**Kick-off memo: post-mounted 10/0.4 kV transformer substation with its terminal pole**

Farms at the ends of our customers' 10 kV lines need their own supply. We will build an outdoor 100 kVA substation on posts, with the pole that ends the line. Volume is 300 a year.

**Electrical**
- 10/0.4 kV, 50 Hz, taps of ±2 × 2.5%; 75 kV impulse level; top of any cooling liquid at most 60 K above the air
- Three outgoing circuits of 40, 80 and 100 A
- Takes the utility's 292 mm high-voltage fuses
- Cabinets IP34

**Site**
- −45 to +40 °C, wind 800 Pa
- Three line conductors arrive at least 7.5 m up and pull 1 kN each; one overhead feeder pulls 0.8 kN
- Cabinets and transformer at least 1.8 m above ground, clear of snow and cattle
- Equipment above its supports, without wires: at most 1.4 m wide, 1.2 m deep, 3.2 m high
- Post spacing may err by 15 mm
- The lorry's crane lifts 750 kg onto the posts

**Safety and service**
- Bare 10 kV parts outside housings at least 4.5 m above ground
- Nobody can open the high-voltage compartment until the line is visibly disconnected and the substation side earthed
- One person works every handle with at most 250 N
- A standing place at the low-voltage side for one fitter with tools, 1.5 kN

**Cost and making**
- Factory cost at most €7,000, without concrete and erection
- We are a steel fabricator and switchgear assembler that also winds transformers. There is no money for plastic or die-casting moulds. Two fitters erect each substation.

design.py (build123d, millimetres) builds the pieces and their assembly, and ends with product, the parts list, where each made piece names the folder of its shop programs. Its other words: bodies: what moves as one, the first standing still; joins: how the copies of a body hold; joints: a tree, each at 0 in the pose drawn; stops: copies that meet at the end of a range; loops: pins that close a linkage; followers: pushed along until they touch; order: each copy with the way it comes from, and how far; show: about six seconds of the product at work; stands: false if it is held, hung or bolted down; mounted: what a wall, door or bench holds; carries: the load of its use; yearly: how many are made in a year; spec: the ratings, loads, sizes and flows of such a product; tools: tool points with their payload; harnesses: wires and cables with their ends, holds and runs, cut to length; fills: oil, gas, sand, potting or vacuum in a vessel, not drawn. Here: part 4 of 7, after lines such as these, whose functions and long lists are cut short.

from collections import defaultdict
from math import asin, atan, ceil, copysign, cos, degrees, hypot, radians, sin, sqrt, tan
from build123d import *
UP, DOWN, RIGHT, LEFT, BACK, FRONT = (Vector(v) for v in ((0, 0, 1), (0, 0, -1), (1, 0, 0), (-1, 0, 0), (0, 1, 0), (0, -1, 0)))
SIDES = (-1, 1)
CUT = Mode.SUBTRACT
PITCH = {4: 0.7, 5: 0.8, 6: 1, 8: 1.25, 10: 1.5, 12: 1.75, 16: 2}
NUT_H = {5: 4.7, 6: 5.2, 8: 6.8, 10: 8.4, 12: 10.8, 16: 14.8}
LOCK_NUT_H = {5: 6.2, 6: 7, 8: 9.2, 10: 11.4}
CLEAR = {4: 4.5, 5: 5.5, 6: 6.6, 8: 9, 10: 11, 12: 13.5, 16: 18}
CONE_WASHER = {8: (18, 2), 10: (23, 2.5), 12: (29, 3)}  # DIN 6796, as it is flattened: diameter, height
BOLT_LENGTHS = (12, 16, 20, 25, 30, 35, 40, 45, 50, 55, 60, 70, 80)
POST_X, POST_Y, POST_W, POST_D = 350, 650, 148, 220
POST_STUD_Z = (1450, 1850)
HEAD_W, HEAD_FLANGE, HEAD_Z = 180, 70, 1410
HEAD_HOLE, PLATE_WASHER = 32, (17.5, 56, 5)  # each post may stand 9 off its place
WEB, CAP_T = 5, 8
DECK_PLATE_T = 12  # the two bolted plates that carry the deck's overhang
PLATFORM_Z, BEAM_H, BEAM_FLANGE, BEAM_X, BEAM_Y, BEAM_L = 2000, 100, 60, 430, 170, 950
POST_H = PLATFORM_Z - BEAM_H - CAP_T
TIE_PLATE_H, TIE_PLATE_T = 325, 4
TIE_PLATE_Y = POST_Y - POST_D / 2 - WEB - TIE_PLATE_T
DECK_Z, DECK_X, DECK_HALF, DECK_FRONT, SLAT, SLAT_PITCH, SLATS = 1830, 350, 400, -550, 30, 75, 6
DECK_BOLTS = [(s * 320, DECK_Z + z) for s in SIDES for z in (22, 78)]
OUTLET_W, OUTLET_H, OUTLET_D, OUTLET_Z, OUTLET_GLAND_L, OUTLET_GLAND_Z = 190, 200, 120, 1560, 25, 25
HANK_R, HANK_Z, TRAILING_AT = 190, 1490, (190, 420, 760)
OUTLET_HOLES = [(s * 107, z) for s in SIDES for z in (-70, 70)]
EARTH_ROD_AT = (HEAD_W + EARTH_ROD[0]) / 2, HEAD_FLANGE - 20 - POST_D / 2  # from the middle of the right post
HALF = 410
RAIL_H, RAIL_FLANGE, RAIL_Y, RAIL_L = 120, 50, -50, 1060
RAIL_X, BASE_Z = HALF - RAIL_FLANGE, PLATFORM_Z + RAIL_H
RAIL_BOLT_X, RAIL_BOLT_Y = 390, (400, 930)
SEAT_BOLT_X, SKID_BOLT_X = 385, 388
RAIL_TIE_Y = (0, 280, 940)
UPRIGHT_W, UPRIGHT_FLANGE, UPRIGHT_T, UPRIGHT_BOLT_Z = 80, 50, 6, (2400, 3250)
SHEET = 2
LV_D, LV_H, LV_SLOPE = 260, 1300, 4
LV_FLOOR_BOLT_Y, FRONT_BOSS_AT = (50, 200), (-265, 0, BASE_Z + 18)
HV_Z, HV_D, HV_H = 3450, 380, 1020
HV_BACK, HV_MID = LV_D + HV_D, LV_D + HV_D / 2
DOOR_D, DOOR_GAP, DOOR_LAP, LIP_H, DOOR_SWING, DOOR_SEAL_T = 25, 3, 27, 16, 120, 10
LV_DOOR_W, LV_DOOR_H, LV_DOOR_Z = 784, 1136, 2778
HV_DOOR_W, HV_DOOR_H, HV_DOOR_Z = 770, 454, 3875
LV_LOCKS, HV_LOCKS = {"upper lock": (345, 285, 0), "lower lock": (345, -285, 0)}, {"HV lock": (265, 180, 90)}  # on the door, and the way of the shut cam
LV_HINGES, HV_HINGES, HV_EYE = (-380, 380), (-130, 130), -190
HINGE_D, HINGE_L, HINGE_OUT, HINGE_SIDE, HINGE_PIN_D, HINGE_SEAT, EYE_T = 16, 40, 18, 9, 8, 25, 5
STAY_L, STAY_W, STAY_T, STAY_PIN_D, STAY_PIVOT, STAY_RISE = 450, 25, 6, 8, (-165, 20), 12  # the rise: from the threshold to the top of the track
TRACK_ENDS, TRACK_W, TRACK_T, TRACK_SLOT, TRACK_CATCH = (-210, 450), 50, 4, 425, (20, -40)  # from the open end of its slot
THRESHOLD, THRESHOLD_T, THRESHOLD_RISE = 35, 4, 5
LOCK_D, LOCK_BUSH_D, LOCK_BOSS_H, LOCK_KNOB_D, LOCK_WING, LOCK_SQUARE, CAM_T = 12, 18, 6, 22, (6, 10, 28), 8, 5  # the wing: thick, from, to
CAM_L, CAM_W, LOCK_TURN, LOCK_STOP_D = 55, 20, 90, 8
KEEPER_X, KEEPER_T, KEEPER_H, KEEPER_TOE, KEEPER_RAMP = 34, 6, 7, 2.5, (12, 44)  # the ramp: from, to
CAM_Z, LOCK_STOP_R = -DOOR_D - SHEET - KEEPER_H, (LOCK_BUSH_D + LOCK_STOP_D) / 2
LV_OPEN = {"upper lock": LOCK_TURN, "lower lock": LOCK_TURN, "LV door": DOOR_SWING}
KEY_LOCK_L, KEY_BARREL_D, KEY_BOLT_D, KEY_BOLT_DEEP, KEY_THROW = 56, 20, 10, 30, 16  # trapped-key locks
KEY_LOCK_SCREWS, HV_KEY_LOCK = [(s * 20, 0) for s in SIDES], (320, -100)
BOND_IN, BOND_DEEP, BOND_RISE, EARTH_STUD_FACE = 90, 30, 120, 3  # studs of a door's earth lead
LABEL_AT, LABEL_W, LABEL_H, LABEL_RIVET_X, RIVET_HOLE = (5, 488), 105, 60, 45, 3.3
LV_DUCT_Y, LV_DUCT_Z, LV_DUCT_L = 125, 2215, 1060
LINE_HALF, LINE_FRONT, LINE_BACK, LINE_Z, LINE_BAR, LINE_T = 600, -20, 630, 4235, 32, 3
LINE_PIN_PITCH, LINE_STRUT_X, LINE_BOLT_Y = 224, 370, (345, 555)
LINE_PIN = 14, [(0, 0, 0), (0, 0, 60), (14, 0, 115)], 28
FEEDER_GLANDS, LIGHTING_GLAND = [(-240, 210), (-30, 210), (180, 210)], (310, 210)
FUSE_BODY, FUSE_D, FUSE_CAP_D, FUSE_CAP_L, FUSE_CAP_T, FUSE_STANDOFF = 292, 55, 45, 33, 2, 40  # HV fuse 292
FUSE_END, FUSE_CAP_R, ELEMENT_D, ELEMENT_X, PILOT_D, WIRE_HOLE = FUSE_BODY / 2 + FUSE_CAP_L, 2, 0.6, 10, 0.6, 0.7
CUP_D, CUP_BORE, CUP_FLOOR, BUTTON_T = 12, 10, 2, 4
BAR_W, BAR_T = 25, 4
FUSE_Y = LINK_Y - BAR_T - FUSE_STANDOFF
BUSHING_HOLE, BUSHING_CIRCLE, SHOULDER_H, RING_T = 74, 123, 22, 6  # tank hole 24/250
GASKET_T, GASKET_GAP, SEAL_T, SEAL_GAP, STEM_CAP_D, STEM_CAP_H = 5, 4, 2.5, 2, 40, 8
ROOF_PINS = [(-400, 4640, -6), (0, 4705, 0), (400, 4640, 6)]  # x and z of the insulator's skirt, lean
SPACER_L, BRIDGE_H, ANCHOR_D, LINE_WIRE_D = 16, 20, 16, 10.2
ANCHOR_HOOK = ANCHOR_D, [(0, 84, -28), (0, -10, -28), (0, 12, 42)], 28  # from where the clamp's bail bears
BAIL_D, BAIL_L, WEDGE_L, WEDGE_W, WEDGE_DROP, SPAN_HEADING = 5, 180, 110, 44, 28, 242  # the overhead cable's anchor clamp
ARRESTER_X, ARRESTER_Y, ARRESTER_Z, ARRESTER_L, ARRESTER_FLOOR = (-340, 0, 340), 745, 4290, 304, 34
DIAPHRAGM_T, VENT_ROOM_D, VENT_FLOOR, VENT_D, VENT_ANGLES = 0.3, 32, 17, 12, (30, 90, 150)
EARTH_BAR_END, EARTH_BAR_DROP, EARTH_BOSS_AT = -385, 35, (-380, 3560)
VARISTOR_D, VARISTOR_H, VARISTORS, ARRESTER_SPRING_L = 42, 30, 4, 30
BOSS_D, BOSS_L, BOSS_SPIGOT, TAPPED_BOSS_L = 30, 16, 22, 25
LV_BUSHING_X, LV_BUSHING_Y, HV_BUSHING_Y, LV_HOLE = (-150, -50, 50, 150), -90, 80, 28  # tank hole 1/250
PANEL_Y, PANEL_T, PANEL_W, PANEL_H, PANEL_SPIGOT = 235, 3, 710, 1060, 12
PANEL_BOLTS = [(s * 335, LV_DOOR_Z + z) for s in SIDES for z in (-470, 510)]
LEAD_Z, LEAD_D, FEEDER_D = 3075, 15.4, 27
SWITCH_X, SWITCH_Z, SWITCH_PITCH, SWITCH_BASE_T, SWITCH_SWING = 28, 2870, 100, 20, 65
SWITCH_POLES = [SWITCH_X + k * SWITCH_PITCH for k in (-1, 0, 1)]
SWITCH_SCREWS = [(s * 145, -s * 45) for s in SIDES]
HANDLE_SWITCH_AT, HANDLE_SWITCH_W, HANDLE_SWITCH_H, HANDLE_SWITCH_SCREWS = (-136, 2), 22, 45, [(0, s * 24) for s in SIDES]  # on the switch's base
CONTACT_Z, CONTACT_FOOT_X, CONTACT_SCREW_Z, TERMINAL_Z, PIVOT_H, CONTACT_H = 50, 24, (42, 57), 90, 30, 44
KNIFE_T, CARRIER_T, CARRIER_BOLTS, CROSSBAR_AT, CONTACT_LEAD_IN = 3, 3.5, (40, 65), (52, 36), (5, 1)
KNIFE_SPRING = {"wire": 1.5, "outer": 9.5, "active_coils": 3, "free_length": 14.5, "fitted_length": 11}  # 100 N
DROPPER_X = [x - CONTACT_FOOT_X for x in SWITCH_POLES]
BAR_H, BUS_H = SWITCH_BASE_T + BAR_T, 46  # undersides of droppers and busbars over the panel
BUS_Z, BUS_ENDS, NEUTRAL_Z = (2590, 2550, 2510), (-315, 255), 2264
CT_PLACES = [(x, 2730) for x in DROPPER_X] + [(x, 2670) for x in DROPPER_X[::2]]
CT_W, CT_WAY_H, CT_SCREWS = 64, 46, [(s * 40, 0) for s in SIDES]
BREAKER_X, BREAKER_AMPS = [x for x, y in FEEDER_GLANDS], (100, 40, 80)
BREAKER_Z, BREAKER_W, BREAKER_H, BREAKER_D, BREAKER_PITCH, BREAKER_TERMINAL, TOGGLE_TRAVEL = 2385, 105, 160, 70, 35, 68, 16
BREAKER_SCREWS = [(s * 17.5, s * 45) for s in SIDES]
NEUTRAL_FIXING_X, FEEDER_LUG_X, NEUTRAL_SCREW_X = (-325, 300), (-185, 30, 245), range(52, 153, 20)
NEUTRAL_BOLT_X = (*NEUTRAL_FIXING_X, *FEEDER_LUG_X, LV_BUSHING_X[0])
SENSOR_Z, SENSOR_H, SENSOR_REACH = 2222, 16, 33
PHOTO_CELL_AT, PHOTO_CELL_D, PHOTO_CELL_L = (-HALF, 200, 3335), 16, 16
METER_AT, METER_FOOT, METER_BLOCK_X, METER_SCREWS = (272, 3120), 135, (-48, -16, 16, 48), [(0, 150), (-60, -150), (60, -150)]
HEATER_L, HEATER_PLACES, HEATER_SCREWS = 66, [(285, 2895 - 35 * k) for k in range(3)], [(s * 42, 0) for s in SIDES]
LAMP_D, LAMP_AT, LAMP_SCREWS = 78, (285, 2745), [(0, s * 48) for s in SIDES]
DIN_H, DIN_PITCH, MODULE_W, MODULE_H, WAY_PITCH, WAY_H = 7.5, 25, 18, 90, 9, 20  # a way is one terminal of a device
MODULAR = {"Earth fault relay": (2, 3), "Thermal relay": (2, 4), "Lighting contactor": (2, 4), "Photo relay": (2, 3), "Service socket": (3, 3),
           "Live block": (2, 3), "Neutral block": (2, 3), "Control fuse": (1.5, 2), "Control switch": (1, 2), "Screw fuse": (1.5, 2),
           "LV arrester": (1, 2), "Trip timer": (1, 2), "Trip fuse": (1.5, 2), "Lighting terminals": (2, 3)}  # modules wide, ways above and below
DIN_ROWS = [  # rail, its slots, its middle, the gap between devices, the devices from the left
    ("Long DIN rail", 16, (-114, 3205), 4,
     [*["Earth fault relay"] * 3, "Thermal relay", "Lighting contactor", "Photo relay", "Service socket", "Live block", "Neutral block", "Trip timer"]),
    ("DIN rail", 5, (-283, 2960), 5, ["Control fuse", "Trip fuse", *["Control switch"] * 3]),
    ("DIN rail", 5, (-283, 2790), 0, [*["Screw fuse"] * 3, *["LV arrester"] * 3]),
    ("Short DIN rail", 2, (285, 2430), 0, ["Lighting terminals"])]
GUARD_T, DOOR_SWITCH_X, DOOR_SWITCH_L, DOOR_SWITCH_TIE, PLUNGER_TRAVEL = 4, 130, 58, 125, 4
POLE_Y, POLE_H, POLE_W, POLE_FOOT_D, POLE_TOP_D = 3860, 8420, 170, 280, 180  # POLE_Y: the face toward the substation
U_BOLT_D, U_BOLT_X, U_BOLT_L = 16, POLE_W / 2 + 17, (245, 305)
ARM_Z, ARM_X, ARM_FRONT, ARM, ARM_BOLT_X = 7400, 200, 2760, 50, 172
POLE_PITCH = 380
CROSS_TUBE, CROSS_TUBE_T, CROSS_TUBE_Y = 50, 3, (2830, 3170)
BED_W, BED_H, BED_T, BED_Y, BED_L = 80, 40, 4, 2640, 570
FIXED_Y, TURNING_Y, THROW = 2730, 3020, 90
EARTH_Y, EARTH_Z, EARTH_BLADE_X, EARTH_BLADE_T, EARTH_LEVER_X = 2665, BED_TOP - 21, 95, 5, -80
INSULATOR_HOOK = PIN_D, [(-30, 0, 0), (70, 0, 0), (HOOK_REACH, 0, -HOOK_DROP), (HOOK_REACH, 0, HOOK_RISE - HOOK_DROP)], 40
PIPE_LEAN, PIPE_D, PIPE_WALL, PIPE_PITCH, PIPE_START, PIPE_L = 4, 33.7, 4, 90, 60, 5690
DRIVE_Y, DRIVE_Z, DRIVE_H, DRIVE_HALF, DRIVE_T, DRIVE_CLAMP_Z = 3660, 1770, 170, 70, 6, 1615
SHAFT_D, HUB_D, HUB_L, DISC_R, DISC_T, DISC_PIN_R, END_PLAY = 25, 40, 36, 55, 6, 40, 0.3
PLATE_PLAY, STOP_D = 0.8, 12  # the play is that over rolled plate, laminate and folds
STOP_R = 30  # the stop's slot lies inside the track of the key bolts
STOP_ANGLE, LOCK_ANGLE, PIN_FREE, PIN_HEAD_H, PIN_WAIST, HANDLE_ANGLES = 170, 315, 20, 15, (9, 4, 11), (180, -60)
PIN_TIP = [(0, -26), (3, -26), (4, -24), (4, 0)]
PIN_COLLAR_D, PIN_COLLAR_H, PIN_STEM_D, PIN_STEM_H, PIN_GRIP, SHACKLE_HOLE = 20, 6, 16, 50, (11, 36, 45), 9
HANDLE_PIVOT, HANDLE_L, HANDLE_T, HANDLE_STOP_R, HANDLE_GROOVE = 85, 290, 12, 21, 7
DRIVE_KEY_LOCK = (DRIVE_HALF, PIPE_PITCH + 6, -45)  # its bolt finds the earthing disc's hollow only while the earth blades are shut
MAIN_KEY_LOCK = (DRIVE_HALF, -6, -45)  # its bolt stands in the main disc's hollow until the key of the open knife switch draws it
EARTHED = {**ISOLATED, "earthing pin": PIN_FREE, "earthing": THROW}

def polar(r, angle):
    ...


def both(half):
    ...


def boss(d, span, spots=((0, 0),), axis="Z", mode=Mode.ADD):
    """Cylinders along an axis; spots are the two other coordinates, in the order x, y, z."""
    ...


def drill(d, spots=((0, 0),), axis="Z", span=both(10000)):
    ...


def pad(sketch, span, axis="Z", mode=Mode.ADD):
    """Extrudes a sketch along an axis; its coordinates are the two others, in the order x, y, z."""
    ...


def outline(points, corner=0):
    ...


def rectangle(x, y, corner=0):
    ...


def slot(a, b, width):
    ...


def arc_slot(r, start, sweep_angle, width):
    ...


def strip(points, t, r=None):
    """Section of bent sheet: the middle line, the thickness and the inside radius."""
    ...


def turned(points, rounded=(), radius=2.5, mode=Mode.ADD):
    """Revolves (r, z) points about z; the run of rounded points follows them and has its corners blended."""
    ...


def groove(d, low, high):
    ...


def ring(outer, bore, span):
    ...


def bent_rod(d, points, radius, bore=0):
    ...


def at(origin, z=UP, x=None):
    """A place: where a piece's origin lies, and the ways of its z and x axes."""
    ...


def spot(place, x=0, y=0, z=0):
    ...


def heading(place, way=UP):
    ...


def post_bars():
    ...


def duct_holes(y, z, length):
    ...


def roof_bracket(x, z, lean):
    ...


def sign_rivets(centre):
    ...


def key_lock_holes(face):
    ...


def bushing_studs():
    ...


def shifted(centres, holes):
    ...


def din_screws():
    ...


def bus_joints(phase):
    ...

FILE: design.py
def drive_axis(k):
    """On the drive's top plate, along the main pipe (0) or the earthing pipe (1)."""
    return Pos(0, DRIVE_Y, DRIVE_Z) * Rot(PIPE_LEAN, 0, 0) * Pos(0, k * PIPE_PITCH, 0)


def make_pipe_guide():
    z = ARM_Z + CROSS_TUBE / 2
    root = CROSS_TUBE_Y[1] + CROSS_TUBE / 2
    holes = [(0, p.Y - (z - p.Z) * tan(radians(PIPE_LEAN)) - root) for p in (drive_axis(k).position for k in (0, 1))]
    with BuildPart() as part:
        pad(rectangle(both(35), (0, 195), 3), both(DRIVE_T / 2))
        drill(35.5, holes)
    return part.part


def make_insulator_hook():
    with BuildPart() as part:
        bent_rod(*INSULATOR_HOOK)
    return part.part


# Hand drive

def make_drive_pipe():
    with BuildPart() as part:
        ring(PIPE_D, PIPE_D - 2 * PIPE_WALL, (0, PIPE_L))
        drill(10.5, [(0, 30)], "X")
    return part.part


def make_drive_back_plate():
    with BuildPart() as part:
        pad(rectangle(both(POLE_W / 2 - 5), (-130, 185), 5), (0, DRIVE_T))
        pad(rectangle(both(U_BOLT_X + 25), both(22), 5), (0, DRIVE_T))
        drill(CLEAR[16], [(s * U_BOLT_X, 0) for s in SIDES])
    return part.part


def make_drive_case():
    top, bottom, side = -DRIVE_T / 2, DRIVE_T / 2 - DRIVE_H, DRIVE_HALF + DRIVE_T / 2
    back = (POLE_Y - DRIVE_T - DRIVE_Y) / cos(radians(PIPE_LEAN))
    lean = DRIVE_H * tan(radians(PIPE_LEAN))
    with BuildPart() as part:
        pad(strip([(-DRIVE_HALF, top), (side, top), (side, bottom), (-DRIVE_HALF, bottom)], DRIVE_T, 8), (-DRIVE_HALF, back), "Y")
        edge = [(back - 0.5, 0), (back - 0.5, -DRIVE_T), (back - lean, DRIVE_T - DRIVE_H), (back - lean, -DRIVE_H)]
        pad(outline([*edge, (back, -DRIVE_H), (back, 0)]), both(2 * DRIVE_HALF), "X", CUT)
        for k in (0, 1):
            with Locations(Pos(0, k * PIPE_PITCH) * Rot(0, 0, -k * THROW)):
                drill(SHAFT_D + 0.2)
                drill(STOP_D + 0.2, [polar(STOP_R, STOP_ANGLE)], span=(-DRIVE_T, 0))
                drill(8.2, [polar(DISC_PIN_R, LOCK_ANGLE)], span=(-DRIVE_T, 0))
        for lock in (MAIN_KEY_LOCK, DRIVE_KEY_LOCK):
            key_lock_holes(at(lock, RIGHT, UP))
            drill(KEY_BOLT_D + 1, [(DRIVE_HALF - KEY_BOLT_DEEP, lock[1])], span=(-DRIVE_T, 0))
    return part.part


def make_drive_stop():
    with BuildPart() as part:  # plug welded in the case
        boss(STOP_D, (-DRIVE_T - DISC_T - 3, 0))
    return part.part


def hub_heights():
    """Feet of the hubs on a drive shaft: above the case, under the disc, below the case."""
    return 0, -DRIVE_T - 1 - DISC_T - HUB_L, -DRIVE_H - PLATE_PLAY - HUB_L


def make_drive_shaft():
    with BuildPart() as part:
        boss(SHAFT_D - 0.05, (hub_heights()[2], PIPE_START + 60))
        chamfer(part.edges().filter_by(GeomType.CIRCLE), 1.5)
        drill(8, [(0, z + HUB_L / 2) for z in hub_heights()], "X")
        drill(10.2, [(0, PIPE_START + 30)], "X")
    return part.part


def make_drive_hub():
    with BuildPart() as part:
        ring(HUB_D, SHAFT_D, (0, HUB_L))
        drill(8, [(0, HUB_L / 2)], "X")
    return part.part


def make_blocking_disc():
    with BuildPart() as part:  # the other disc can turn only while this one's hollow faces it
        ring(2 * DISC_R, SHAFT_D + 0.3, (0, DISC_T))
        drill(2 * DISC_R + 2, [(PIPE_PITCH, 0)])
        pad(arc_slot(STOP_R, STOP_ANGLE - THROW, THROW, STOP_D + 0.5), (0, DISC_T), mode=CUT)
        drill(8.5, [polar(DISC_PIN_R, LOCK_ANGLE - a) for a in (0, THROW)])
    return part.part


def make_handle_lug():
    root = HUB_D / 2 - HANDLE_PIVOT
    with BuildPart() as part:
        pad(outline([(root, 3 - HUB_L), (16, -15), (16, 15), (-25, 15), (root, -3)], 2), both(HANDLE_T / 2))
        drill(10.1)
        drill(10, [(-HANDLE_STOP_R, 0)])
    return part.part


def drive_handle_blank():
    with BuildPart() as part:
        pad(slot((0, 0), (0, HANDLE_L), 20), (0, HANDLE_T))
        ring(62, 10.1, (0, HANDLE_T))
    return part.part


def make_drive_handle():
    with BuildPart() as part:  # it folds out level to be worked
        add(drive_handle_blank())
        pad(arc_slot(HANDLE_STOP_R, 180, 90, 10.4), (0, HANDLE_GROOVE), mode=CUT)
    return part.part


def make_pin_keeper():
    top = PIN_COLLAR_H + PIN_FREE + 1.5
    with BuildPart() as part:
        pad(strip([(22, 0), (22, top), (-13, top)], 3), both(13), "Y")
        drill(PIN_STEM_D + 1)
    return part.part


def make_drive_pin():
    with BuildPart() as part:  # a padlock's shackle of 8 goes through it just under the keeper
        turned([*PIN_TIP, (PIN_COLLAR_D / 2, 0), (PIN_COLLAR_D / 2, PIN_COLLAR_H), (0, PIN_COLLAR_H)])
        boss(PIN_STEM_D, (0, PIN_STEM_H))
        groove(*PIN_GRIP)
        drill(SHACKLE_HOLE, [(0, PIN_COLLAR_H + PIN_FREE - SHACKLE_HOLE / 2 - 1)], "Y")
    return part.part


def make_locking_pin():
    with BuildPart() as part:  # the wire of a lead seal goes through its tip
        turned([*PIN_TIP, (7, 0), (7, PIN_HEAD_H), (0, PIN_HEAD_H)])
        groove(*PIN_WAIST)
        drill(4, [(0, -19)], "X")
    return part.part


# Where each copy stands, what it is joined to, and the order in which it goes on.

PLACES, BODIES = defaultdict(list), defaultdict(list, frame=[])
JOINS, JOINTS, STOPS, LOOPS = [], [], [], []
BONDING = {"kind": "Flange nut"}
EARTHING = {**BONDING, "head": "Flange bolt"}  # head and nut both cut the paint
TERMINAL = {"kind": "Contact nut"}
LV_FACE, HV_FACE = at((0, -DOOR_D, LV_DOOR_Z), FRONT), at((0, LV_D - DOOR_D, HV_DOOR_Z), FRONT)
POST_BRIDGE = at((110 - POST_X, TIE_PLATE_Y, HEAD_Z + 40), FRONT, (2, 0, 1))
UPRIGHT_BRIDGES = {s: [at((s * (HALF - UPRIGHT_FLANGE / 2), LV_D + UPRIGHT_W, z), BACK, UP) for z in (2500, 2950)] for s in SIDES}
EARTH_BOSSES = at((EARTH_BOSS_AT[0], HV_BACK, EARTH_BOSS_AT[1]), BACK), at((-BEAM_X, LV_D + UPRIGHT_W + BRIDGE_H, PLATFORM_Z - BEAM_H / 2), LEFT)
EARTH_BAR_LUG = Vector(EARTH_BAR_END - BAR_T / 2, ARRESTER_Y, ARRESTER_Z - WEB - EARTH_BAR_DROP)
ANCHOR_AT = spot(roof_bracket(*ROOF_PINS[1]), -ANCHOR_D / 2, ANCHOR_HOOK[1][0][1], 225)
ANCHOR_CLAMP = Pos(ANCHOR_AT) * Rot(0, 0, SPAN_HEADING) * Pos(3.8, 0)
BRAID_STUDS = [at((x, EARTH_Y + 30, EARTH_Z), way) for x, way in ((EARTH_BLADE_X + EARTH_BLADE_T / 2, RIGHT), (POLE_PITCH - BED_W / 2, LEFT))]


def nearest(piece, point):
    """The copy nearest to a point, of all pieces whose name begins so."""
    return min(((place.position - Vector(point)).length, f"{name}-{k + 1}") for name in PLACES if name.startswith(piece) for k, place in enumerate(PLACES[name]))[1]


def join(a, b, how):
    JOINS.append([a, b, how])


def joint(name, kind, on, place, axis, span=None, **more):
    """The joint moves the body of the same name."""
    JOINTS.append({"name": name, "type": kind, "on": on, "moves": name, "at": place, "axis": axis, **({"range": span} if span else {}), **more})


def stop(name, ends, a, b):
    STOPS.extend({"joint": name, "at": end, "between": [a, b]} for end in ends)


class Unit:
    """A sub-assembly, and its steps."""

    def __init__(self, name, body=None):
        self.name, self.body, self.steps = name, body, []

    def place(self, piece, place, body=None):
        PLACES[piece].append(place)
        copy = f"{piece}-{len(PLACES[piece])}"
        if body or self.body:
            BODIES[body or self.body].append(copy)
        return copy

    def step(self, copies, way=UP, travel=100):
        self.steps.append({"put": copies, **(way if isinstance(way, dict) else {"from": way, "travel": travel})})

    def put_all(self, piece, places, way=UP, travel=100, body=None, **joins):
        """Copies that come from one side; weld=, glue= and the like name what each is joined to."""
        copies = [self.place(piece, place, body) for place in places]
        self.step(copies, way, travel)
        for how, others in joins.items():
            JOINS.extend([copy, other, how] for copy in copies for other in ([others] if isinstance(others, str) else others))
        return copies

    def put(self, piece, place, way=UP, travel=100, body=None, **joins):
        return self.put_all(piece, [place], way, travel, body, **joins)[0]

    def fit(self, unit, way=UP, travel=100):
        self.steps.append({"group": unit.name, "steps": unit.steps})
        self.step(["@" + unit.name], way, travel)

    def fasten(self, piece, seats, way, travel, body, out):
        """out gives the further moves from a seat in a tight spot to the open."""
        if not out:
            return self.put_all(piece, [at(seat, way) for seat in seats], way, travel, body)
        return [self.put(piece, at(seat, way), {"path": [way * travel, *out(Vector(seat))]}, body=body) for seat in seats]

    def screw(self, piece, heads, way, body=None, out=None):
        return self.fasten(piece, heads, -way, int(piece.rpartition("x")[2]) + 2, body, out)

    def nut(self, d, seats, way, travel=15, body=None, out=None, kind="Spring nut"):
        return self.fasten(f"{kind} M{d}", seats, way, travel, body, out)

    def bolt(self, d, heads, way, grip, body=None, head_out=None, nut_out=None, head="Bolt", kind="Lock nut"):
        stack = NUT_H[d] + CONE_WASHER[d][1] if kind == "Contact nut" else LOCK_NUT_H[d] if kind == "Lock nut" else d
        length = next(n for n in BOLT_LENGTHS if n >= grip + stack + PITCH[d])
        bolts = self.screw(f"{head} M{d}x{length}", heads, way, body, head_out)
        self.nut(d, [Vector(seat) + way * grip for seat in heads], way, length - grip + 1, body, nut_out, kind)
        return bolts

    def put_clinched(self, piece, place, seats, way=FRONT):
        """A piece of the panel, with press nuts in its back."""
        unit = Unit(f"{piece} {len(PLACES[piece]) + 1} with nuts")
        copy = unit.put(piece, place)
        unit.put_all("Press nut", [at(seat, BACK) for seat in seats], BACK, 20, press=copy)  # they are clinched
        self.fit(unit, way)
        return copy

    def bar_bolt(self, length, faces):
        """Bolts a lap that carries current."""
        self.screw(f"Contact bolt M8x{length}", faces, BACK)


def by_doorway(z):
    """The way out of a cabinet whose doorway is at this height."""
    return lambda p: [Vector(-p.X / 5, 0, z - p.Z), FRONT * 700]


def set_concrete(site, piece, place, bars, way=UP, travel=100):
    cast = Unit(f"{piece} {len(PLACES[piece]) + 1} as cast")
    steel = cast.put_all(f"{piece} bar", [place * bar for bar in bars])
    copy = cast.put(piece, place, {"in_place": "poured"}, overmould=steel)  # the concrete is cast round its bars
    site.fit(cast, way, travel)
    return copy


def build_support(site):
    posts = [set_concrete(site, "Post", Pos(s * POST_X, POST_Y, 0), [Pos(*p) for p in post_bars()]) for s in SIDES]
    site.put("Sill", Pos(0, TIE_PLATE_Y - 134, 0))

    platform = Unit("platform")
    cross = platform.put("Cross plate", at((0, BEAM_Y, DECK_Z), FRONT))
    middle = PLATFORM_Z - BEAM_H / 2
    left = platform.put("Left beam", at((-BEAM_X, BEAM_Y, middle), BACK, UP), BACK, weld=cross)
    tie = platform.put("Beam tie", at((WEB - BEAM_X, BEAM_Y + BEAM_L - 140, POST_H + CAP_T + WEB), RIGHT, BACK), RIGHT, weld=left)
    right = platform.put("Right beam", at((BEAM_X, BEAM_Y, middle), BACK, DOWN), RIGHT, weld=[cross, tie])
    fronts = []
    for s, beam in zip(SIDES, (left, right)):
        platform.put("Beam gusset", at((s * (BEAM_X + WEB / 2) - WEB / 2, BEAM_Y, DECK_Z), RIGHT), RIGHT * s, weld=[beam, cross])
        cap = platform.put("Post cap", Pos(s * POST_X, POST_Y, POST_H), DOWN, weld=beam)
        fronts.append(platform.put("Head channel", Pos(s * POST_X, POST_Y - POST_D / 2 - WEB, HEAD_Z), DOWN, weld=cap))
    plate = platform.put("Tie plate", at((0, TIE_PLATE_Y + TIE_PLATE_T, HEAD_Z), FRONT), FRONT, weld=fronts)
    platform.put("Tie bridge", POST_BRIDGE, FRONT, weld=plate)
    platform.put("Earth rod", Pos(POST_X, POST_Y) * Pos(*EARTH_ROD_AT) * Rot(0, 0, 35), RIGHT, weld=fronts[1])
    platform.put("Earth boss", EARTH_BOSSES[1], LEFT, weld=left)
    platform.screw("Bolt M12x20", [spot(EARTH_BOSSES[1], z=TAPPED_BOSS_L)], RIGHT)
    site.fit(platform, {"path": [UP * 20, FRONT * 30, UP * POST_H]})
    rear = POST_Y + POST_D / 2 + WEB  # the back channels are loose, and the bolts draw them and the platform against the posts
    site.put_all("Back channel", [at((s * POST_X, rear, HEAD_Z), UP, LEFT) for s in SIDES], BACK)
    bolts = [(s * POST_X, z) for s in SIDES for z in POST_STUD_Z]
    site.screw("Through bolt M16x260", [(x, rear, z) for x, z in bolts], FRONT)
    seats = [Vector(x, TIE_PLATE_Y + (TIE_PLATE_T if z > HEAD_Z + TIE_PLATE_H else 0), z) for x, z in bolts]
    site.put_all("Plate washer", [at(seat, FRONT) for seat in seats], FRONT, 40)
    site.nut(16, [seat + FRONT * PLATE_WASHER[2] for seat in seats], FRONT, 40, **BONDING)
    site.put("Earth strip", Pos(55 - POST_X, TIE_PLATE_Y - 4, 0), {"path": [UP * 50, FRONT * 100]}, weld=plate)
    site.put("Earth rod band", Pos(POST_X, POST_Y, 1305), {"in_place": "tied"}, tie=posts[1])  # a strap, drawn without its buckle

    deck = Unit("deck")
    edge = deck.put("Deck edge", at((-DECK_HALF, DECK_FRONT - WEB, DECK_Z + BEAM_H + SLAT), RIGHT, DOWN))
    level = DECK_Z + BEAM_H / 2
    beams = deck.put_all("Deck beam", [at((s * DECK_X, DECK_FRONT, level), BACK, UP * s) for s in SIDES], BACK, weld=edge)
    for s, beam in zip(SIDES, beams):
        deck.put("Deck end plate", at((s * DECK_X, BEAM_Y - DECK_PLATE_T, level), FRONT, RIGHT * s), BACK, weld=beam)
    tread = DECK_Z + BEAM_H + SLAT
    slats = deck.put_all("Deck slat", [at((-DECK_HALF, DECK_FRONT + 20 + (k + 1) * SLAT_PITCH, tread), RIGHT, FRONT) for k in range(SLATS)], weld=beams)
    deck.put("Ladder pin", at((-DECK_HALF - 90, DECK_FRONT - WEB - 8, tread - 22), RIGHT), FRONT, weld=edge)
    deck.put("Deck lug", at((0, -180, tread), RIGHT), weld=slats[2:])
    site.fit(deck, FRONT)
    site.bolt(12, [(x, BEAM_Y - 2 * DECK_PLATE_T, z) for x, z in DECK_BOLTS], BACK, 2 * DECK_PLATE_T, **BONDING)
    site.put("Outlet box", at((0, TIE_PLATE_Y, OUTLET_Z), FRONT), FRONT)
    site.bolt(6, [(x, TIE_PLATE_Y - 3, OUTLET_Z + z) for x, z in OUTLET_HOLES], BACK, 3 + TIE_PLATE_T, **BONDING)
    site.put("Trailing socket", Pos(TRAILING_AT), FRONT, body="trailing socket")
    joint("trailing socket", "ball", "frame", TRAILING_AT, UP, slack=True)  # it has no joint, and dangles on its lead


def build_base(site):
    base = Unit("base frame")
    middle = PLATFORM_Z + RAIL_H / 2
    left = base.put("Left rail", at((-RAIL_X, RAIL_Y, middle), BACK, DOWN))
    ties = base.put_all("Rail tie", [at((-RAIL_X, y, BASE_Z), RIGHT, DOWN) for y in RAIL_TIE_Y], RIGHT, weld=left)
    right = base.put("Right rail", at((RAIL_X, RAIL_Y, middle), BACK, UP), RIGHT, weld=ties)
    for s, piece, rail in zip(SIDES, ("Left upright", "Right upright"), (left, right)):
        upright = base.put(piece, at((s * HALF, LV_D + UPRIGHT_W / 2, BASE_Z), UP, BACK * s), weld=rail)
        base.put("Foot gusset", at((s * (HALF - UPRIGHT_T / 2) - UPRIGHT_T / 2, LV_D + UPRIGHT_W, BASE_Z), RIGHT), BACK, weld=[upright, rail])
        base.put("Lifting gusset", at((s * (HALF + WEB / 2) - WEB / 2, LV_D, HV_Z), RIGHT), RIGHT * s, weld=upright)
        base.put_all("Tie bridge", UPRIGHT_BRIDGES[s], BACK, weld=upright)
    site.fit(base)
    site.bolt(12, [(s * RAIL_BOLT_X, y, PLATFORM_Z + WEB) for s in SIDES for y in RAIL_BOLT_Y], DOWN, 2 * WEB, **EARTHING)


def hinge_points(face, w, heights):
    return [spot(face, -w / 2 - HINGE_SIDE, h, HINGE_OUT - DOOR_D) for h in heights]


def bond_studs(face, w):
    """On the door, and on the cabinet's wall beside the hinges."""
    return at(spot(face, BOND_IN - w / 2, BOND_RISE, -SHEET), BACK), at(spot(face, SHEET - HALF, -BOND_RISE, -DOOR_D - BOND_DEEP), RIGHT)


def lock_seats(face, locks):
    return [face * Pos(x, y) * Rot(0, 0, turn) for x, y, turn in locks.values()]


def threshold_heel(face, h):
    return spot(face, 0, DOOR_LAP + THRESHOLD_RISE - h / 2, -DOOR_D - SHEET)

def weld_front(box, piece, place, face, h, locks, walls):
    unit = Unit(piece + " with keepers")
    front = unit.put(piece, place)
    threshold = unit.put("Threshold", at(threshold_heel(face, h) + LEFT * (HALF - SHEET), RIGHT, DOWN), BACK, weld=front)
    unit.put_all("Lock keeper", [seat * Pos(KEEPER_X, 0, -DOOR_D - SHEET) for seat in lock_seats(face, locks)], BACK, weld=front)
    box.fit(unit, FRONT)
    for wall in walls:
        join(front, wall, "weld")
    join(threshold, walls[0], "weld")
    return front


def weld_door_fittings(box, shell, front, lip, face, w, hinges, eye):
    for turn in (0, 180):  # stitch welded, and sealed before painting
        box.put(lip, face * Pos(0, 0, -DOOR_D - SHEET) * Rot(0, 0, turn), FRONT, weld=front)
    knuckles = box.put_all("Frame knuckle", [Pos(p) for p in hinge_points(face, w, hinges)], FRONT, weld=front)
    box.put("Padlock eye", at(spot(face, w / 2 + EYE_T + 2, eye, -DOOR_D), RIGHT, FRONT), FRONT, weld=front)
    stud = bond_studs(face, w)[1]
    inward = {"path": [RIGHT * BOND_IN, FRONT * 200]}
    box.put("Earth stud", stud, inward, weld=shell)
    box.put("Flange nut M6", stud * Pos(0, 0, EARTH_STUD_FACE), inward)
    for knuckle, p in zip(knuckles, hinge_points(face, w, hinges)):
        box.put("Grooved pin 8x50", Pos(p + DOWN * HINGE_SEAT), UP, 35, press=knuckle)


def fit_key_lock(unit, piece, name, face, wall, shot, way_out, **more):
    """Two locks share each key, which sits in the one whose bolt is drawn back."""
    pair = [unit.place(f"{piece} bolt", face * Pos(KEY_THROW * shot, 0), name), unit.place(piece, face)]
    unit.step(pair, {"path": way_out})
    unit.screw("Screw M5x12", [spot(face, *p, wall) for p in KEY_LOCK_SCREWS], heading(face, DOWN))
    joint(name, "slide", unit.body or "frame", spot(face, z=-KEY_BOLT_DEEP), heading(face, LEFT if shot else RIGHT), [0, KEY_THROW], holds_by=pair, **more)
    stop(name, [0, KEY_THROW], *pair)


def stay_points(face, h, hinge):
    """The stay's pivot, and on the shut door its sliding pin and the end of the slot that stops it."""
    pivot, line = threshold_heel(face, h) + Vector(STAY_PIVOT), spot(face, z=-SHEET - TRACK_W / 2).Y

    def pin(swing):
        seen = hinge + (pivot - hinge).rotate(Axis.Z, swing)
        return Vector(seen.X + sqrt(STAY_L ** 2 - (seen.Y - line) ** 2), line, pivot.Z)

    return pivot, pin(0), pin(DOOR_SWING) + RIGHT * 0.25


def hang_door(site, name, face, w, h, hinges, eye, locks, sign):
    door = Unit(name, name)
    leaf = door.put(name, face)
    pivots = hinge_points(face, w, hinges)
    door.put_all("Door knuckle", [Pos(p) for p in pivots], LEFT, weld=leaf)
    foot, runner, slot_end = stay_points(face, h, pivots[0])
    track = door.put("Stay track", Pos(slot_end + UP * STAY_RISE), BACK, weld=leaf)
    door.put("Padlock eye", at(spot(face, w / 2, eye, DOOR_GAP - DOOR_D), RIGHT, FRONT), RIGHT, weld=leaf)
    seats = lock_seats(face, locks)
    bushes = door.put_all("Lock bush", seats, FRONT, weld=leaf)
    pegs = [door.put("Lock stop", seat * Pos(-LOCK_STOP_R, 0), BACK, weld=bush) for seat, bush in zip(seats, bushes)]
    stud = bond_studs(face, w)[0]
    door.put("Earth stud", stud, BACK, weld=leaf)
    rivets = sign_rivets(sign)
    if name == "LV door":
        door.put("Padlock eye", at(spot(face, -70, LABEL_AT[1] + 20, 13), RIGHT, DOWN), FRONT, weld=leaf)
        door.put("Rating plate", face * Pos(*LABEL_AT), FRONT)
        rivets += [(LABEL_AT[0] + s * LABEL_RIVET_X, LABEL_AT[1]) for s in SIDES]
    door.put("Warning plate", face * Pos(*sign), FRONT)
    door.screw("Rivet 3x3", [spot(face, x, y, 1) for x, y in rivets], BACK)
    door.put("Flange nut M6", stud * Pos(0, 0, EARTH_STUD_FACE), BACK)
    door.put(name + " seal", face * Pos(0, 0, -SHEET - DOOR_SEAL_T), BACK, glue=leaf)
    for lock, seat, peg in zip(locks, seats, pegs):
        door.put("Lock spindle", seat, FRONT, body=lock)
        cam = door.put("Lock cam", seat * Pos(0, 0, CAM_Z), BACK, body=lock)
        door.screw("Flange bolt M5x12", [spot(seat, z=CAM_Z - CAM_T)], FRONT, lock)
        joint(lock, "hinge", name, seat.position, FRONT, [0, LOCK_TURN], holds_by=[cam, nearest("Lock keeper", seat.position)])  # 3 N m with the fitter's key
        stop(lock, [0, LOCK_TURN], cam, peg)
    first = dict.fromkeys(locks, LOCK_TURN)
    if name == "HV door":
        fit_key_lock(door, "Access lock", "door key", face * Pos(*HV_KEY_LOCK, -SHEET), SHEET, True, [BACK * 250], after={**EARTHED, "drive key": KEY_THROW})
        first["door key"] = KEY_THROW
    stay = Unit(f"{name} stay", f"{name} stay")
    bar = stay.put("Door stay", at(foot, UP, runner - foot))
    stay.put("Grooved pin 8x16", at(foot + UP * STAY_T, DOWN), press=bar)
    door.fit(stay, BACK)
    slider = door.put("Headed pin", Pos(runner + UP * STAY_RISE), UP, 20, stay.body, press=bar)
    site.fit(door, {"turn": {"at": pivots[0], "axis": DOWN, "angle": 90}, "from": UP, "travel": 30})
    joint(name, "hinge", "frame", pivots[0], DOWN, [0, DOOR_SWING], after=first)  # it lifts off only together with its stay
    joint(stay.body, "hinge", "frame", foot, DOWN, lifts_off=True)
    LOOPS.append({"between": [name, stay.body], "type": "slot", "along": RIGHT, "at": runner + UP * (STAY_RISE - TRACK_T / 2), "axis": UP})
    stop(name, [DOOR_SWING], track, slider)


def bolt_ducts(unit, piece, y, z, length, out, capped=False):
    for s in SIDES:
        place = at((s * HALF, y, z), UP, FRONT * s)
        if capped:
            hood = Unit(f"{piece} {'left' if s < 0 else 'right'}")
            hood.put("Duct cap", place * Pos(0, 0, length), weld=hood.put(piece, place))
            unit.fit(hood, RIGHT * s)
        else:
            unit.put(piece, place, RIGHT * s)
        unit.bolt(6, [(s * (HALF + SHEET), *hole) for hole in duct_holes(y, z, length)], LEFT * s, 2 * SHEET, nut_out=out, **BONDING)


def on_panel(x, z, height=0, way=RIGHT):
    return at((x, PANEL_Y - height, z), FRONT, way)


def panel_heads(spots, height):
    return [(x, PANEL_Y - height, z) for x, z in spots]


def knife_switch():
    switch = Unit("knife switch")
    switch.put("Switch base", on_panel(SWITCH_X, SWITCH_Z))
    lower, upper = ([switch.put_clinched("Switch contact", place, [spot(place, CONTACT_FOOT_X, TERMINAL_Z)])
                     for place in (on_panel(x, SWITCH_Z, SWITCH_BASE_T, RIGHT * s) for x in SWITCH_POLES)] for s in SIDES)
    screws = [(x + s * CONTACT_FOOT_X, SWITCH_Z + s * z) for x in SWITCH_POLES for s in SIDES for z in CONTACT_SCREW_Z]
    switch.screw("Screw M5x16", panel_heads(screws, BAR_H), BACK)

    sensor = on_panel(SWITCH_X, SWITCH_Z, SWITCH_BASE_T) * Pos(*HANDLE_SWITCH_AT)
    pair = [switch.place("Handle plunger", sensor, "handle switch"), switch.place("Handle switch", sensor)]
    switch.step(pair, FRONT)
    switch.screw("Screw M5x16", [spot(sensor, *p, 4) for p in HANDLE_SWITCH_SCREWS], BACK)
    joint("handle switch", "slide", "frame", spot(sensor, z=HANDLE_SWITCH_H), FRONT, [0, PLUNGER_TRAVEL])
    stop("handle switch", [PLUNGER_TRAVEL], *pair)
    knives = Unit("knives", "knife switch")
    pivots = [at((x, PANEL_Y - SWITCH_BASE_T - PIVOT_H, SWITCH_Z - CONTACT_Z), RIGHT, UP) for x in SWITCH_POLES]
    bar = knives.put("Crossbar", pivots[1] * Pos(*CROSSBAR_AT))
    handle = knives.put("Switch handle", pivots[1], RIGHT, 130, glue=bar)
    for s, pivot in zip(SIDES, pivots[::2]):
        knives.put("Knife carrier", pivot * Pos(0, 0, s * (BAR_T - CARRIER_T) / 2), RIGHT * s, glue=bar)
    blades = [knives.put_all("Knife", [p * Pos(0, 0, s * (BAR_T + KNIFE_T) / 2) for p in pivots], BACK) for s in SIDES]
    cheek = BAR_T / 2 + KNIFE_T
    pins = [p * Pos(x, 0, cheek) for p in pivots for x in CARRIER_BOLTS]
    knives.screw("Bolt M5x30", [spot(pin, z=-2 * cheek) for pin in pins], RIGHT)
    knives.put_all("Knife spring", pins, RIGHT, 22)
    knives.nut(5, [spot(pin, z=KNIFE_SPRING["fitted_length"]) for pin in pins], RIGHT)
    switch.fit(knives, FRONT)
    switch.screw("Bolt M8x25", [spot(p, z=-cheek) for p in pivots], RIGHT, "knife switch")
    switch.put_all("Wave washer M8", [p * Pos(0, 0, cheek) for p in pivots], RIGHT, 20, "knife switch")
    switch.put_all("Lock nut M8", [p * Pos(0, 0, cheek + 0.5) for p in pivots], RIGHT, 20, "knife switch")
    joint("knife switch", "hinge", "frame", pivots[1].position, RIGHT, [0, SWITCH_SWING], after=LV_OPEN, holds_by=[blades[1][1], lower[1]])
    stop("knife switch", [0], handle, upper[1])
    stop("knife switch", [SWITCH_SWING], handle, "Switch guard-1")
    return switch


def build_panel():
    panel = Unit("LV panel")
    plate = panel.put("Panel", on_panel(0, LV_DOOR_Z))
    neutral = [(x, NEUTRAL_Z) for x in NEUTRAL_BOLT_X]
    panel.put_all("Press nut", [at(seat, BACK) for seat in panel_heads(neutral, -PANEL_T)], BACK, 20, press=plate)  # they are clinched
    panel.fit(knife_switch(), FRONT)
    panel.screw("Screw M6x30", panel_heads(shifted([(SWITCH_X, SWITCH_Z)], SWITCH_SCREWS), SWITCH_BASE_T), BACK)
    panel.put_all("Current transformer", [on_panel(*p) for p in CT_PLACES], FRONT)
    panel.screw("Screw M5x10", panel_heads(shifted(CT_PLACES, CT_SCREWS), 4), BACK)
    for phase, x, z in zip("ABC", DROPPER_X, BUS_Z):
        panel.put_clinched(f"Dropper {phase}", on_panel(x, SWITCH_Z - TERMINAL_Z, 0, LEFT), panel_heads([(x, z)], BUS_H - BAR_T), {"path": [DOWN * 160, FRONT * 100]})
    panel.bar_bolt(20, panel_heads([(x, SWITCH_Z - TERMINAL_Z) for x in DROPPER_X], BAR_H + BAR_T))
    panel.bar_bolt(20, panel_heads([(x + CONTACT_FOOT_X, SWITCH_Z + TERMINAL_Z) for x in SWITCH_POLES], BAR_H))

    for x, amps in zip(BREAKER_X, BREAKER_AMPS):
        name, lever = f"breaker {amps}", on_panel(x, BREAKER_Z + TOGGLE_TRAVEL / 2, BREAKER_D - 5)
        pair = [panel.place(f"Toggle {amps}", lever, name), panel.place(f"Breaker {amps}", on_panel(x, BREAKER_Z))]
        panel.step(pair, FRONT)
        joint(name, "slide", "frame", lever.position, DOWN, [0, TOGGLE_TRAVEL], holds_by=pair)
        stop(name, [0, TOGGLE_TRAVEL], *pair)
    panel.screw("Screw M5x60", panel_heads(shifted([(x, BREAKER_Z) for x in BREAKER_X], BREAKER_SCREWS), BREAKER_D - 16), BACK)
    panel.put_all("Bus insulator", [on_panel(x, z) for x in BUS_ENDS for z in BUS_Z], FRONT)
    for k, phase in enumerate("ABC"):
        terminals = [(x, BREAKER_Z + BREAKER_TERMINAL) for x in bus_joints(k)[1:]]
        for x, z in terminals:
            panel.put_clinched(f"Tail {phase}", on_panel(x, z), panel_heads([(x, BUS_Z[k])], BUS_H - BAR_T))
        panel.bar_bolt(20, panel_heads(terminals, BAR_H + BAR_T))
        panel.bar_bolt(16, panel_heads([(x, BREAKER_Z - BREAKER_TERMINAL) for x, _ in terminals], BAR_H))
    for k, phase in enumerate("ABC"):
        panel.put(f"Busbar {phase}", on_panel(0, BUS_Z[k], BUS_H), FRONT)
        for piece, x, out in zip(("Bus fuse", "Meter fuse"), BUS_ENDS, (LEFT, RIGHT)):
            panel.put(piece, on_panel(x, BUS_Z[k], BUS_H + BAR_T, out), FRONT)
        panel.bar_bolt(20, panel_heads([(x, BUS_Z[k]) for x in bus_joints(k)], BUS_H + BAR_T))
    panel.put("Neutral bar", on_panel(0, NEUTRAL_Z), FRONT)
    panel.bar_bolt(20, panel_heads(neutral, BAR_T))
    panel.screw("Screw M5x12", panel_heads([(x, NEUTRAL_Z) for x in NEUTRAL_SCREW_X], BAR_T), BACK)

    for piece, centres, holes in (("Meter", [METER_AT], METER_SCREWS), ("Heater", HEATER_PLACES, HEATER_SCREWS), ("Lamp", [LAMP_AT], LAMP_SCREWS)):
        panel.put_all(piece, [on_panel(*p) for p in centres], FRONT)
        panel.screw("Screw M5x10", panel_heads(shifted(centres, holes), 4), BACK)
    rails = [panel.put(rail, on_panel(*middle), FRONT) for rail, _, middle, _, _ in DIN_ROWS]
    panel.screw("Screw M5x8", panel_heads(din_screws(), 1), BACK)
    for rail, (_, _, (x, z), gap, devices) in zip(rails, DIN_ROWS):
        widths = [MODULAR[device][0] * MODULE_W + gap for device in devices]
        for k, device in enumerate(devices):
            panel.put(device, on_panel(x + (sum(widths[:k]) - sum(widths[k + 1:])) / 2, z, DIN_H), FRONT, snap=rail)
    return panel


def fit_glands(unit, piece, seats, way, out=None):
    unit.put_all(piece, [at(seat, way) for seat in seats], way, 20)
    unit.fasten(piece + " nut", [Vector(seat) - way * SHEET for seat in seats], -way, 20, None, out)


def build_lv_cabinet(site):
    box, out = Unit("LV cabinet"), by_doorway(LV_DOOR_Z)
    shell = box.put("LV shell", Pos(0, 0, BASE_Z))
    box.put_all("Panel boss", [at((x, LV_D - SHEET, z), FRONT) for x, z in PANEL_BOLTS], FRONT, weld=shell)
    floor = box.put("LV floor", Pos(0, 0, BASE_Z), DOWN, weld=shell)
    front = weld_front(box, "LV front", at((0, SHEET, BASE_Z), FRONT), LV_FACE, LV_DOOR_H, LV_LOCKS, [shell, floor])
    box.put("Earth boss", at(FRONT_BOSS_AT, FRONT), FRONT, weld=front)  # for a fitter's portable earth
    box.screw("Bolt M12x20", [Vector(FRONT_BOSS_AT) + FRONT * TAPPED_BOSS_L], BACK)
    ledge = Pos(DOOR_SWITCH_X, SHEET, LV_DOOR_Z + PANEL_H / 2 + 4)
    box.put("Door switch bracket", ledge, BACK, weld=front)
    slope = Pos(0, 0, BASE_Z + LV_H) * Rot(LV_SLOPE, 0, 0)
    roof = box.put("LV roof", slope, weld=[shell, front])
    box.put("Grab rail", slope * Pos(0, 20, SHEET), weld=roof)
    weld_door_fittings(box, shell, front, "LV rain lip", LV_FACE, LV_DOOR_W, LV_HINGES, 0)
    bolt_ducts(box, "LV duct", LV_DUCT_Y, LV_DUCT_Z, LV_DUCT_L, out, capped=True)
    fit_glands(box, "Lead gland", [(x, LV_D, LEAD_Z) for x in LV_BUSHING_X], BACK)
    fit_glands(box, "Lead gland", [(*FEEDER_GLANDS[1], BASE_Z)], DOWN)
    fit_glands(box, "Lighting gland", [(*LIGHTING_GLAND, BASE_Z)], DOWN)
    fit_glands(box, "Feeder gland", [(*p, BASE_Z) for p in FEEDER_GLANDS[::2]], DOWN)
    fit_glands(box, "Photo cell", [PHOTO_CELL_AT], LEFT, out)
    box.put_all("Neutral sensor", [at((x, LV_D - SHEET, SENSOR_Z), FRONT) for x in FEEDER_LUG_X], {"path": [UP * 150, FRONT * 400]})
    box.screw("Screw M6x12", [(x, LV_D, SENSOR_Z) for x in FEEDER_LUG_X], FRONT)
    site.fit(box, {"path": [UP * 40, FRONT * 400]})
    site.bolt(10, [(s * SEAT_BOLT_X, y, BASE_Z + SHEET) for s in SIDES for y in LV_FLOOR_BOLT_Y], DOWN, SHEET + WEB, head_out=out, **BONDING)
    site.bolt(10, [(s * SEAT_BOLT_X, LV_D - SHEET, z) for s in SIDES for z in UPRIGHT_BOLT_Z], BACK, SHEET + UPRIGHT_T, head_out=out, **EARTHING)
    site.fit(build_panel(), FRONT, 400)
    site.screw("Bolt M8x12", panel_heads(PANEL_BOLTS, 0), BACK)
    pair = [site.place("Door plunger", ledge, "door switch"), site.place("Door switch", ledge)]
    site.step(pair, FRONT)
    joint("door switch", "slide", "frame", spot(ledge, z=-10), FRONT, [0, PLUNGER_TRAVEL])
    stop("door switch", [PLUNGER_TRAVEL], *pair)
    site.screw("Screw M5x25", [spot(ledge, s * 10, 45, -20) for s in SIDES], UP)


def fit_stem(unit, piece, seat, ends):
    """The top nut draws the stem's collar and seal onto the porcelain; it is eased to let the air out as the oil goes in."""
    up, (tail, top) = heading(seat), ends
    keyed = Unit(f"{piece} {len(PLACES[piece]) + 1} with collar")
    keyed.put("Stem collar", seat * Pos(0, 0, tail), -up, solder=keyed.put(piece, seat))
    unit.fit(keyed, -up, 550)
    unit.put("Stem seal", seat * Pos(0, 0, top + SEAL_GAP / 2), up, 120)
    unit.put("Stem cap", seat * Pos(0, 0, top + SEAL_GAP), up, 120)
    unit.put("Nut M12", seat * Pos(0, 0, top + SEAL_GAP + STEM_CAP_H), up, 120)


def weld_studs(unit, plate, faces):
    for face in faces:
        unit.put_all("Weld stud", [face * Pos(*p) for p in bushing_studs()], heading(face), weld=plate)


def clamp_bushing(unit, piece, stem_piece, face, ends):
    up, seat = heading(face), face * Pos(0, 0, GASKET_GAP)
    unit.put("Bushing gasket", face * Pos(0, 0, GASKET_GAP / 2), up)
    whole = Unit(f"{piece} {len(PLACES[piece]) + 1}")
    whole.put(piece, seat)
    fit_stem(whole, stem_piece, seat, ends)
    for turn in (0, 180):
        half = seat * Pos(0, 0, SHOULDER_H) * Rot(0, 0, turn)
        whole.put("Bushing clamp", half, heading(half, BACK))
    unit.fit(whole, up, 260)
    ring_top = seat * Pos(0, 0, SHOULDER_H + RING_T)
    unit.nut(10, [spot(ring_top, *p) for p in bushing_studs()], up, 14, out=lambda p: [(p - ring_top.position) / 2, up * 500], **BONDING)


def arrester(x):
    unit = Unit(f"arrester {len(PLACES['Arrester housing']) + 1}")
    floor = Pos(x, ARRESTER_Y, ARRESTER_Z + ARRESTER_FLOOR)
    foot = unit.put("Arrester foot", Pos(x, ARRESTER_Y, ARRESTER_Z))
    unit.put("Bursting disc", floor * Pos(0, 0, -SEAL_GAP - DIAPHRAGM_T))
    unit.put("Arrester gasket", floor * Pos(0, 0, SEAL_T / 2 - SEAL_GAP))
    housing = unit.put("Arrester housing", floor, glue=foot)
    unit.put("Arrester spring", floor * Pos(0, 0, -SEAL_GAP), UP, ARRESTER_L + 10)  # the gas of an arc reaches the bursting disc between its coils
    stack = ARRESTER_SPRING_L - SEAL_GAP
    for k in range(VARISTORS):
        unit.put("Varistor", floor * Pos(0, 0, stack + k * VARISTOR_H), UP, ARRESTER_L)
    unit.put("Arrester spacer", floor * Pos(0, 0, stack + VARISTORS * VARISTOR_H), UP, ARRESTER_L)
    unit.put("Arrester gasket", floor * Pos(0, 0, ARRESTER_L + SEAL_GAP / 2))
    top = spot(floor, z=ARRESTER_L + ARRESTER_FLOOR)
    unit.put("Arrester cap", at(top, DOWN), glue=housing)
    unit.screw("Flange bolt M10x16", [top], DOWN)
    return unit


def fuse(x):
    unit = Unit(f"fuse {len(PLACES['Fuse tube']) + 1}")
    middle = Vector(x, FUSE_Y, HV_DOOR_Z)
    core = unit.put("Fuse core", Pos(middle + UP * (FUSE_END - FUSE_CAP_T)))
    element = unit.put("Fuse element", Pos(middle), UP, 400)  # it is wound straight onto the core
    tube, foot = unit.put("Fuse tube", Pos(middle), UP, 400), Pos(middle + DOWN * FUSE_END)
    caps = [unit.put(piece, at(middle + way * FUSE_BODY / 2, way), way, glue=tube, solder=element) for piece, way in (("Indicator cap", DOWN), ("Fuse cap", UP))]
    join(core, caps[1], "glue")
    unit.put("Indicator cup", foot, DOWN, solder=caps[0])  # the sand goes in before it
    unit.put("Indicator spring", foot * Pos(0, 0, BUTTON_T), DOWN)
    pilot = unit.put("Pilot wire", Pos(middle), UP, 400, solder=caps[1])
    unit.put("Indicator button", foot, DOWN, solder=pilot)  # it moves only once, and has no joint
    return unit, caps


def line_frame():
    frame = Unit("line frame")
    front = frame.put("Line front bar", at((-LINE_HALF, LINE_FRONT, LINE_Z), RIGHT, BACK))
    ledge = LINE_Z + LINE_T
    frame.put_all("Line pin", [at(((k - 2.5) * LINE_PIN_PITCH, LINE_FRONT + LINE_T + LINE_PIN[0] / 2, ledge), UP, FRONT) for k in range(6)], weld=front)
    for s, across in zip(SIDES, (UP, LEFT)):
        side = frame.put("Line side bar", at((s * LINE_HALF, LINE_FRONT + LINE_BAR, LINE_Z), BACK, across), BACK, weld=front)
        frame.put("Line strut", at((s * (LINE_STRUT_X + LINE_BAR), LINE_FRONT + LINE_BAR, LINE_Z), BACK, across), BACK, weld=front)
        start = min(s * (HALF + WEB), s * (LINE_HALF - LINE_BAR))
        stubs = frame.put_all("Line stub", [at((start, y, LINE_Z), RIGHT, BACK) for y in (LV_D + 10, LINE_BACK - LINE_BAR)], weld=side)
        frame.put("Line strap", at((s * HALF, HV_MID, LINE_Z + LINE_BAR / 2), RIGHT * s), weld=stubs)
    return frame
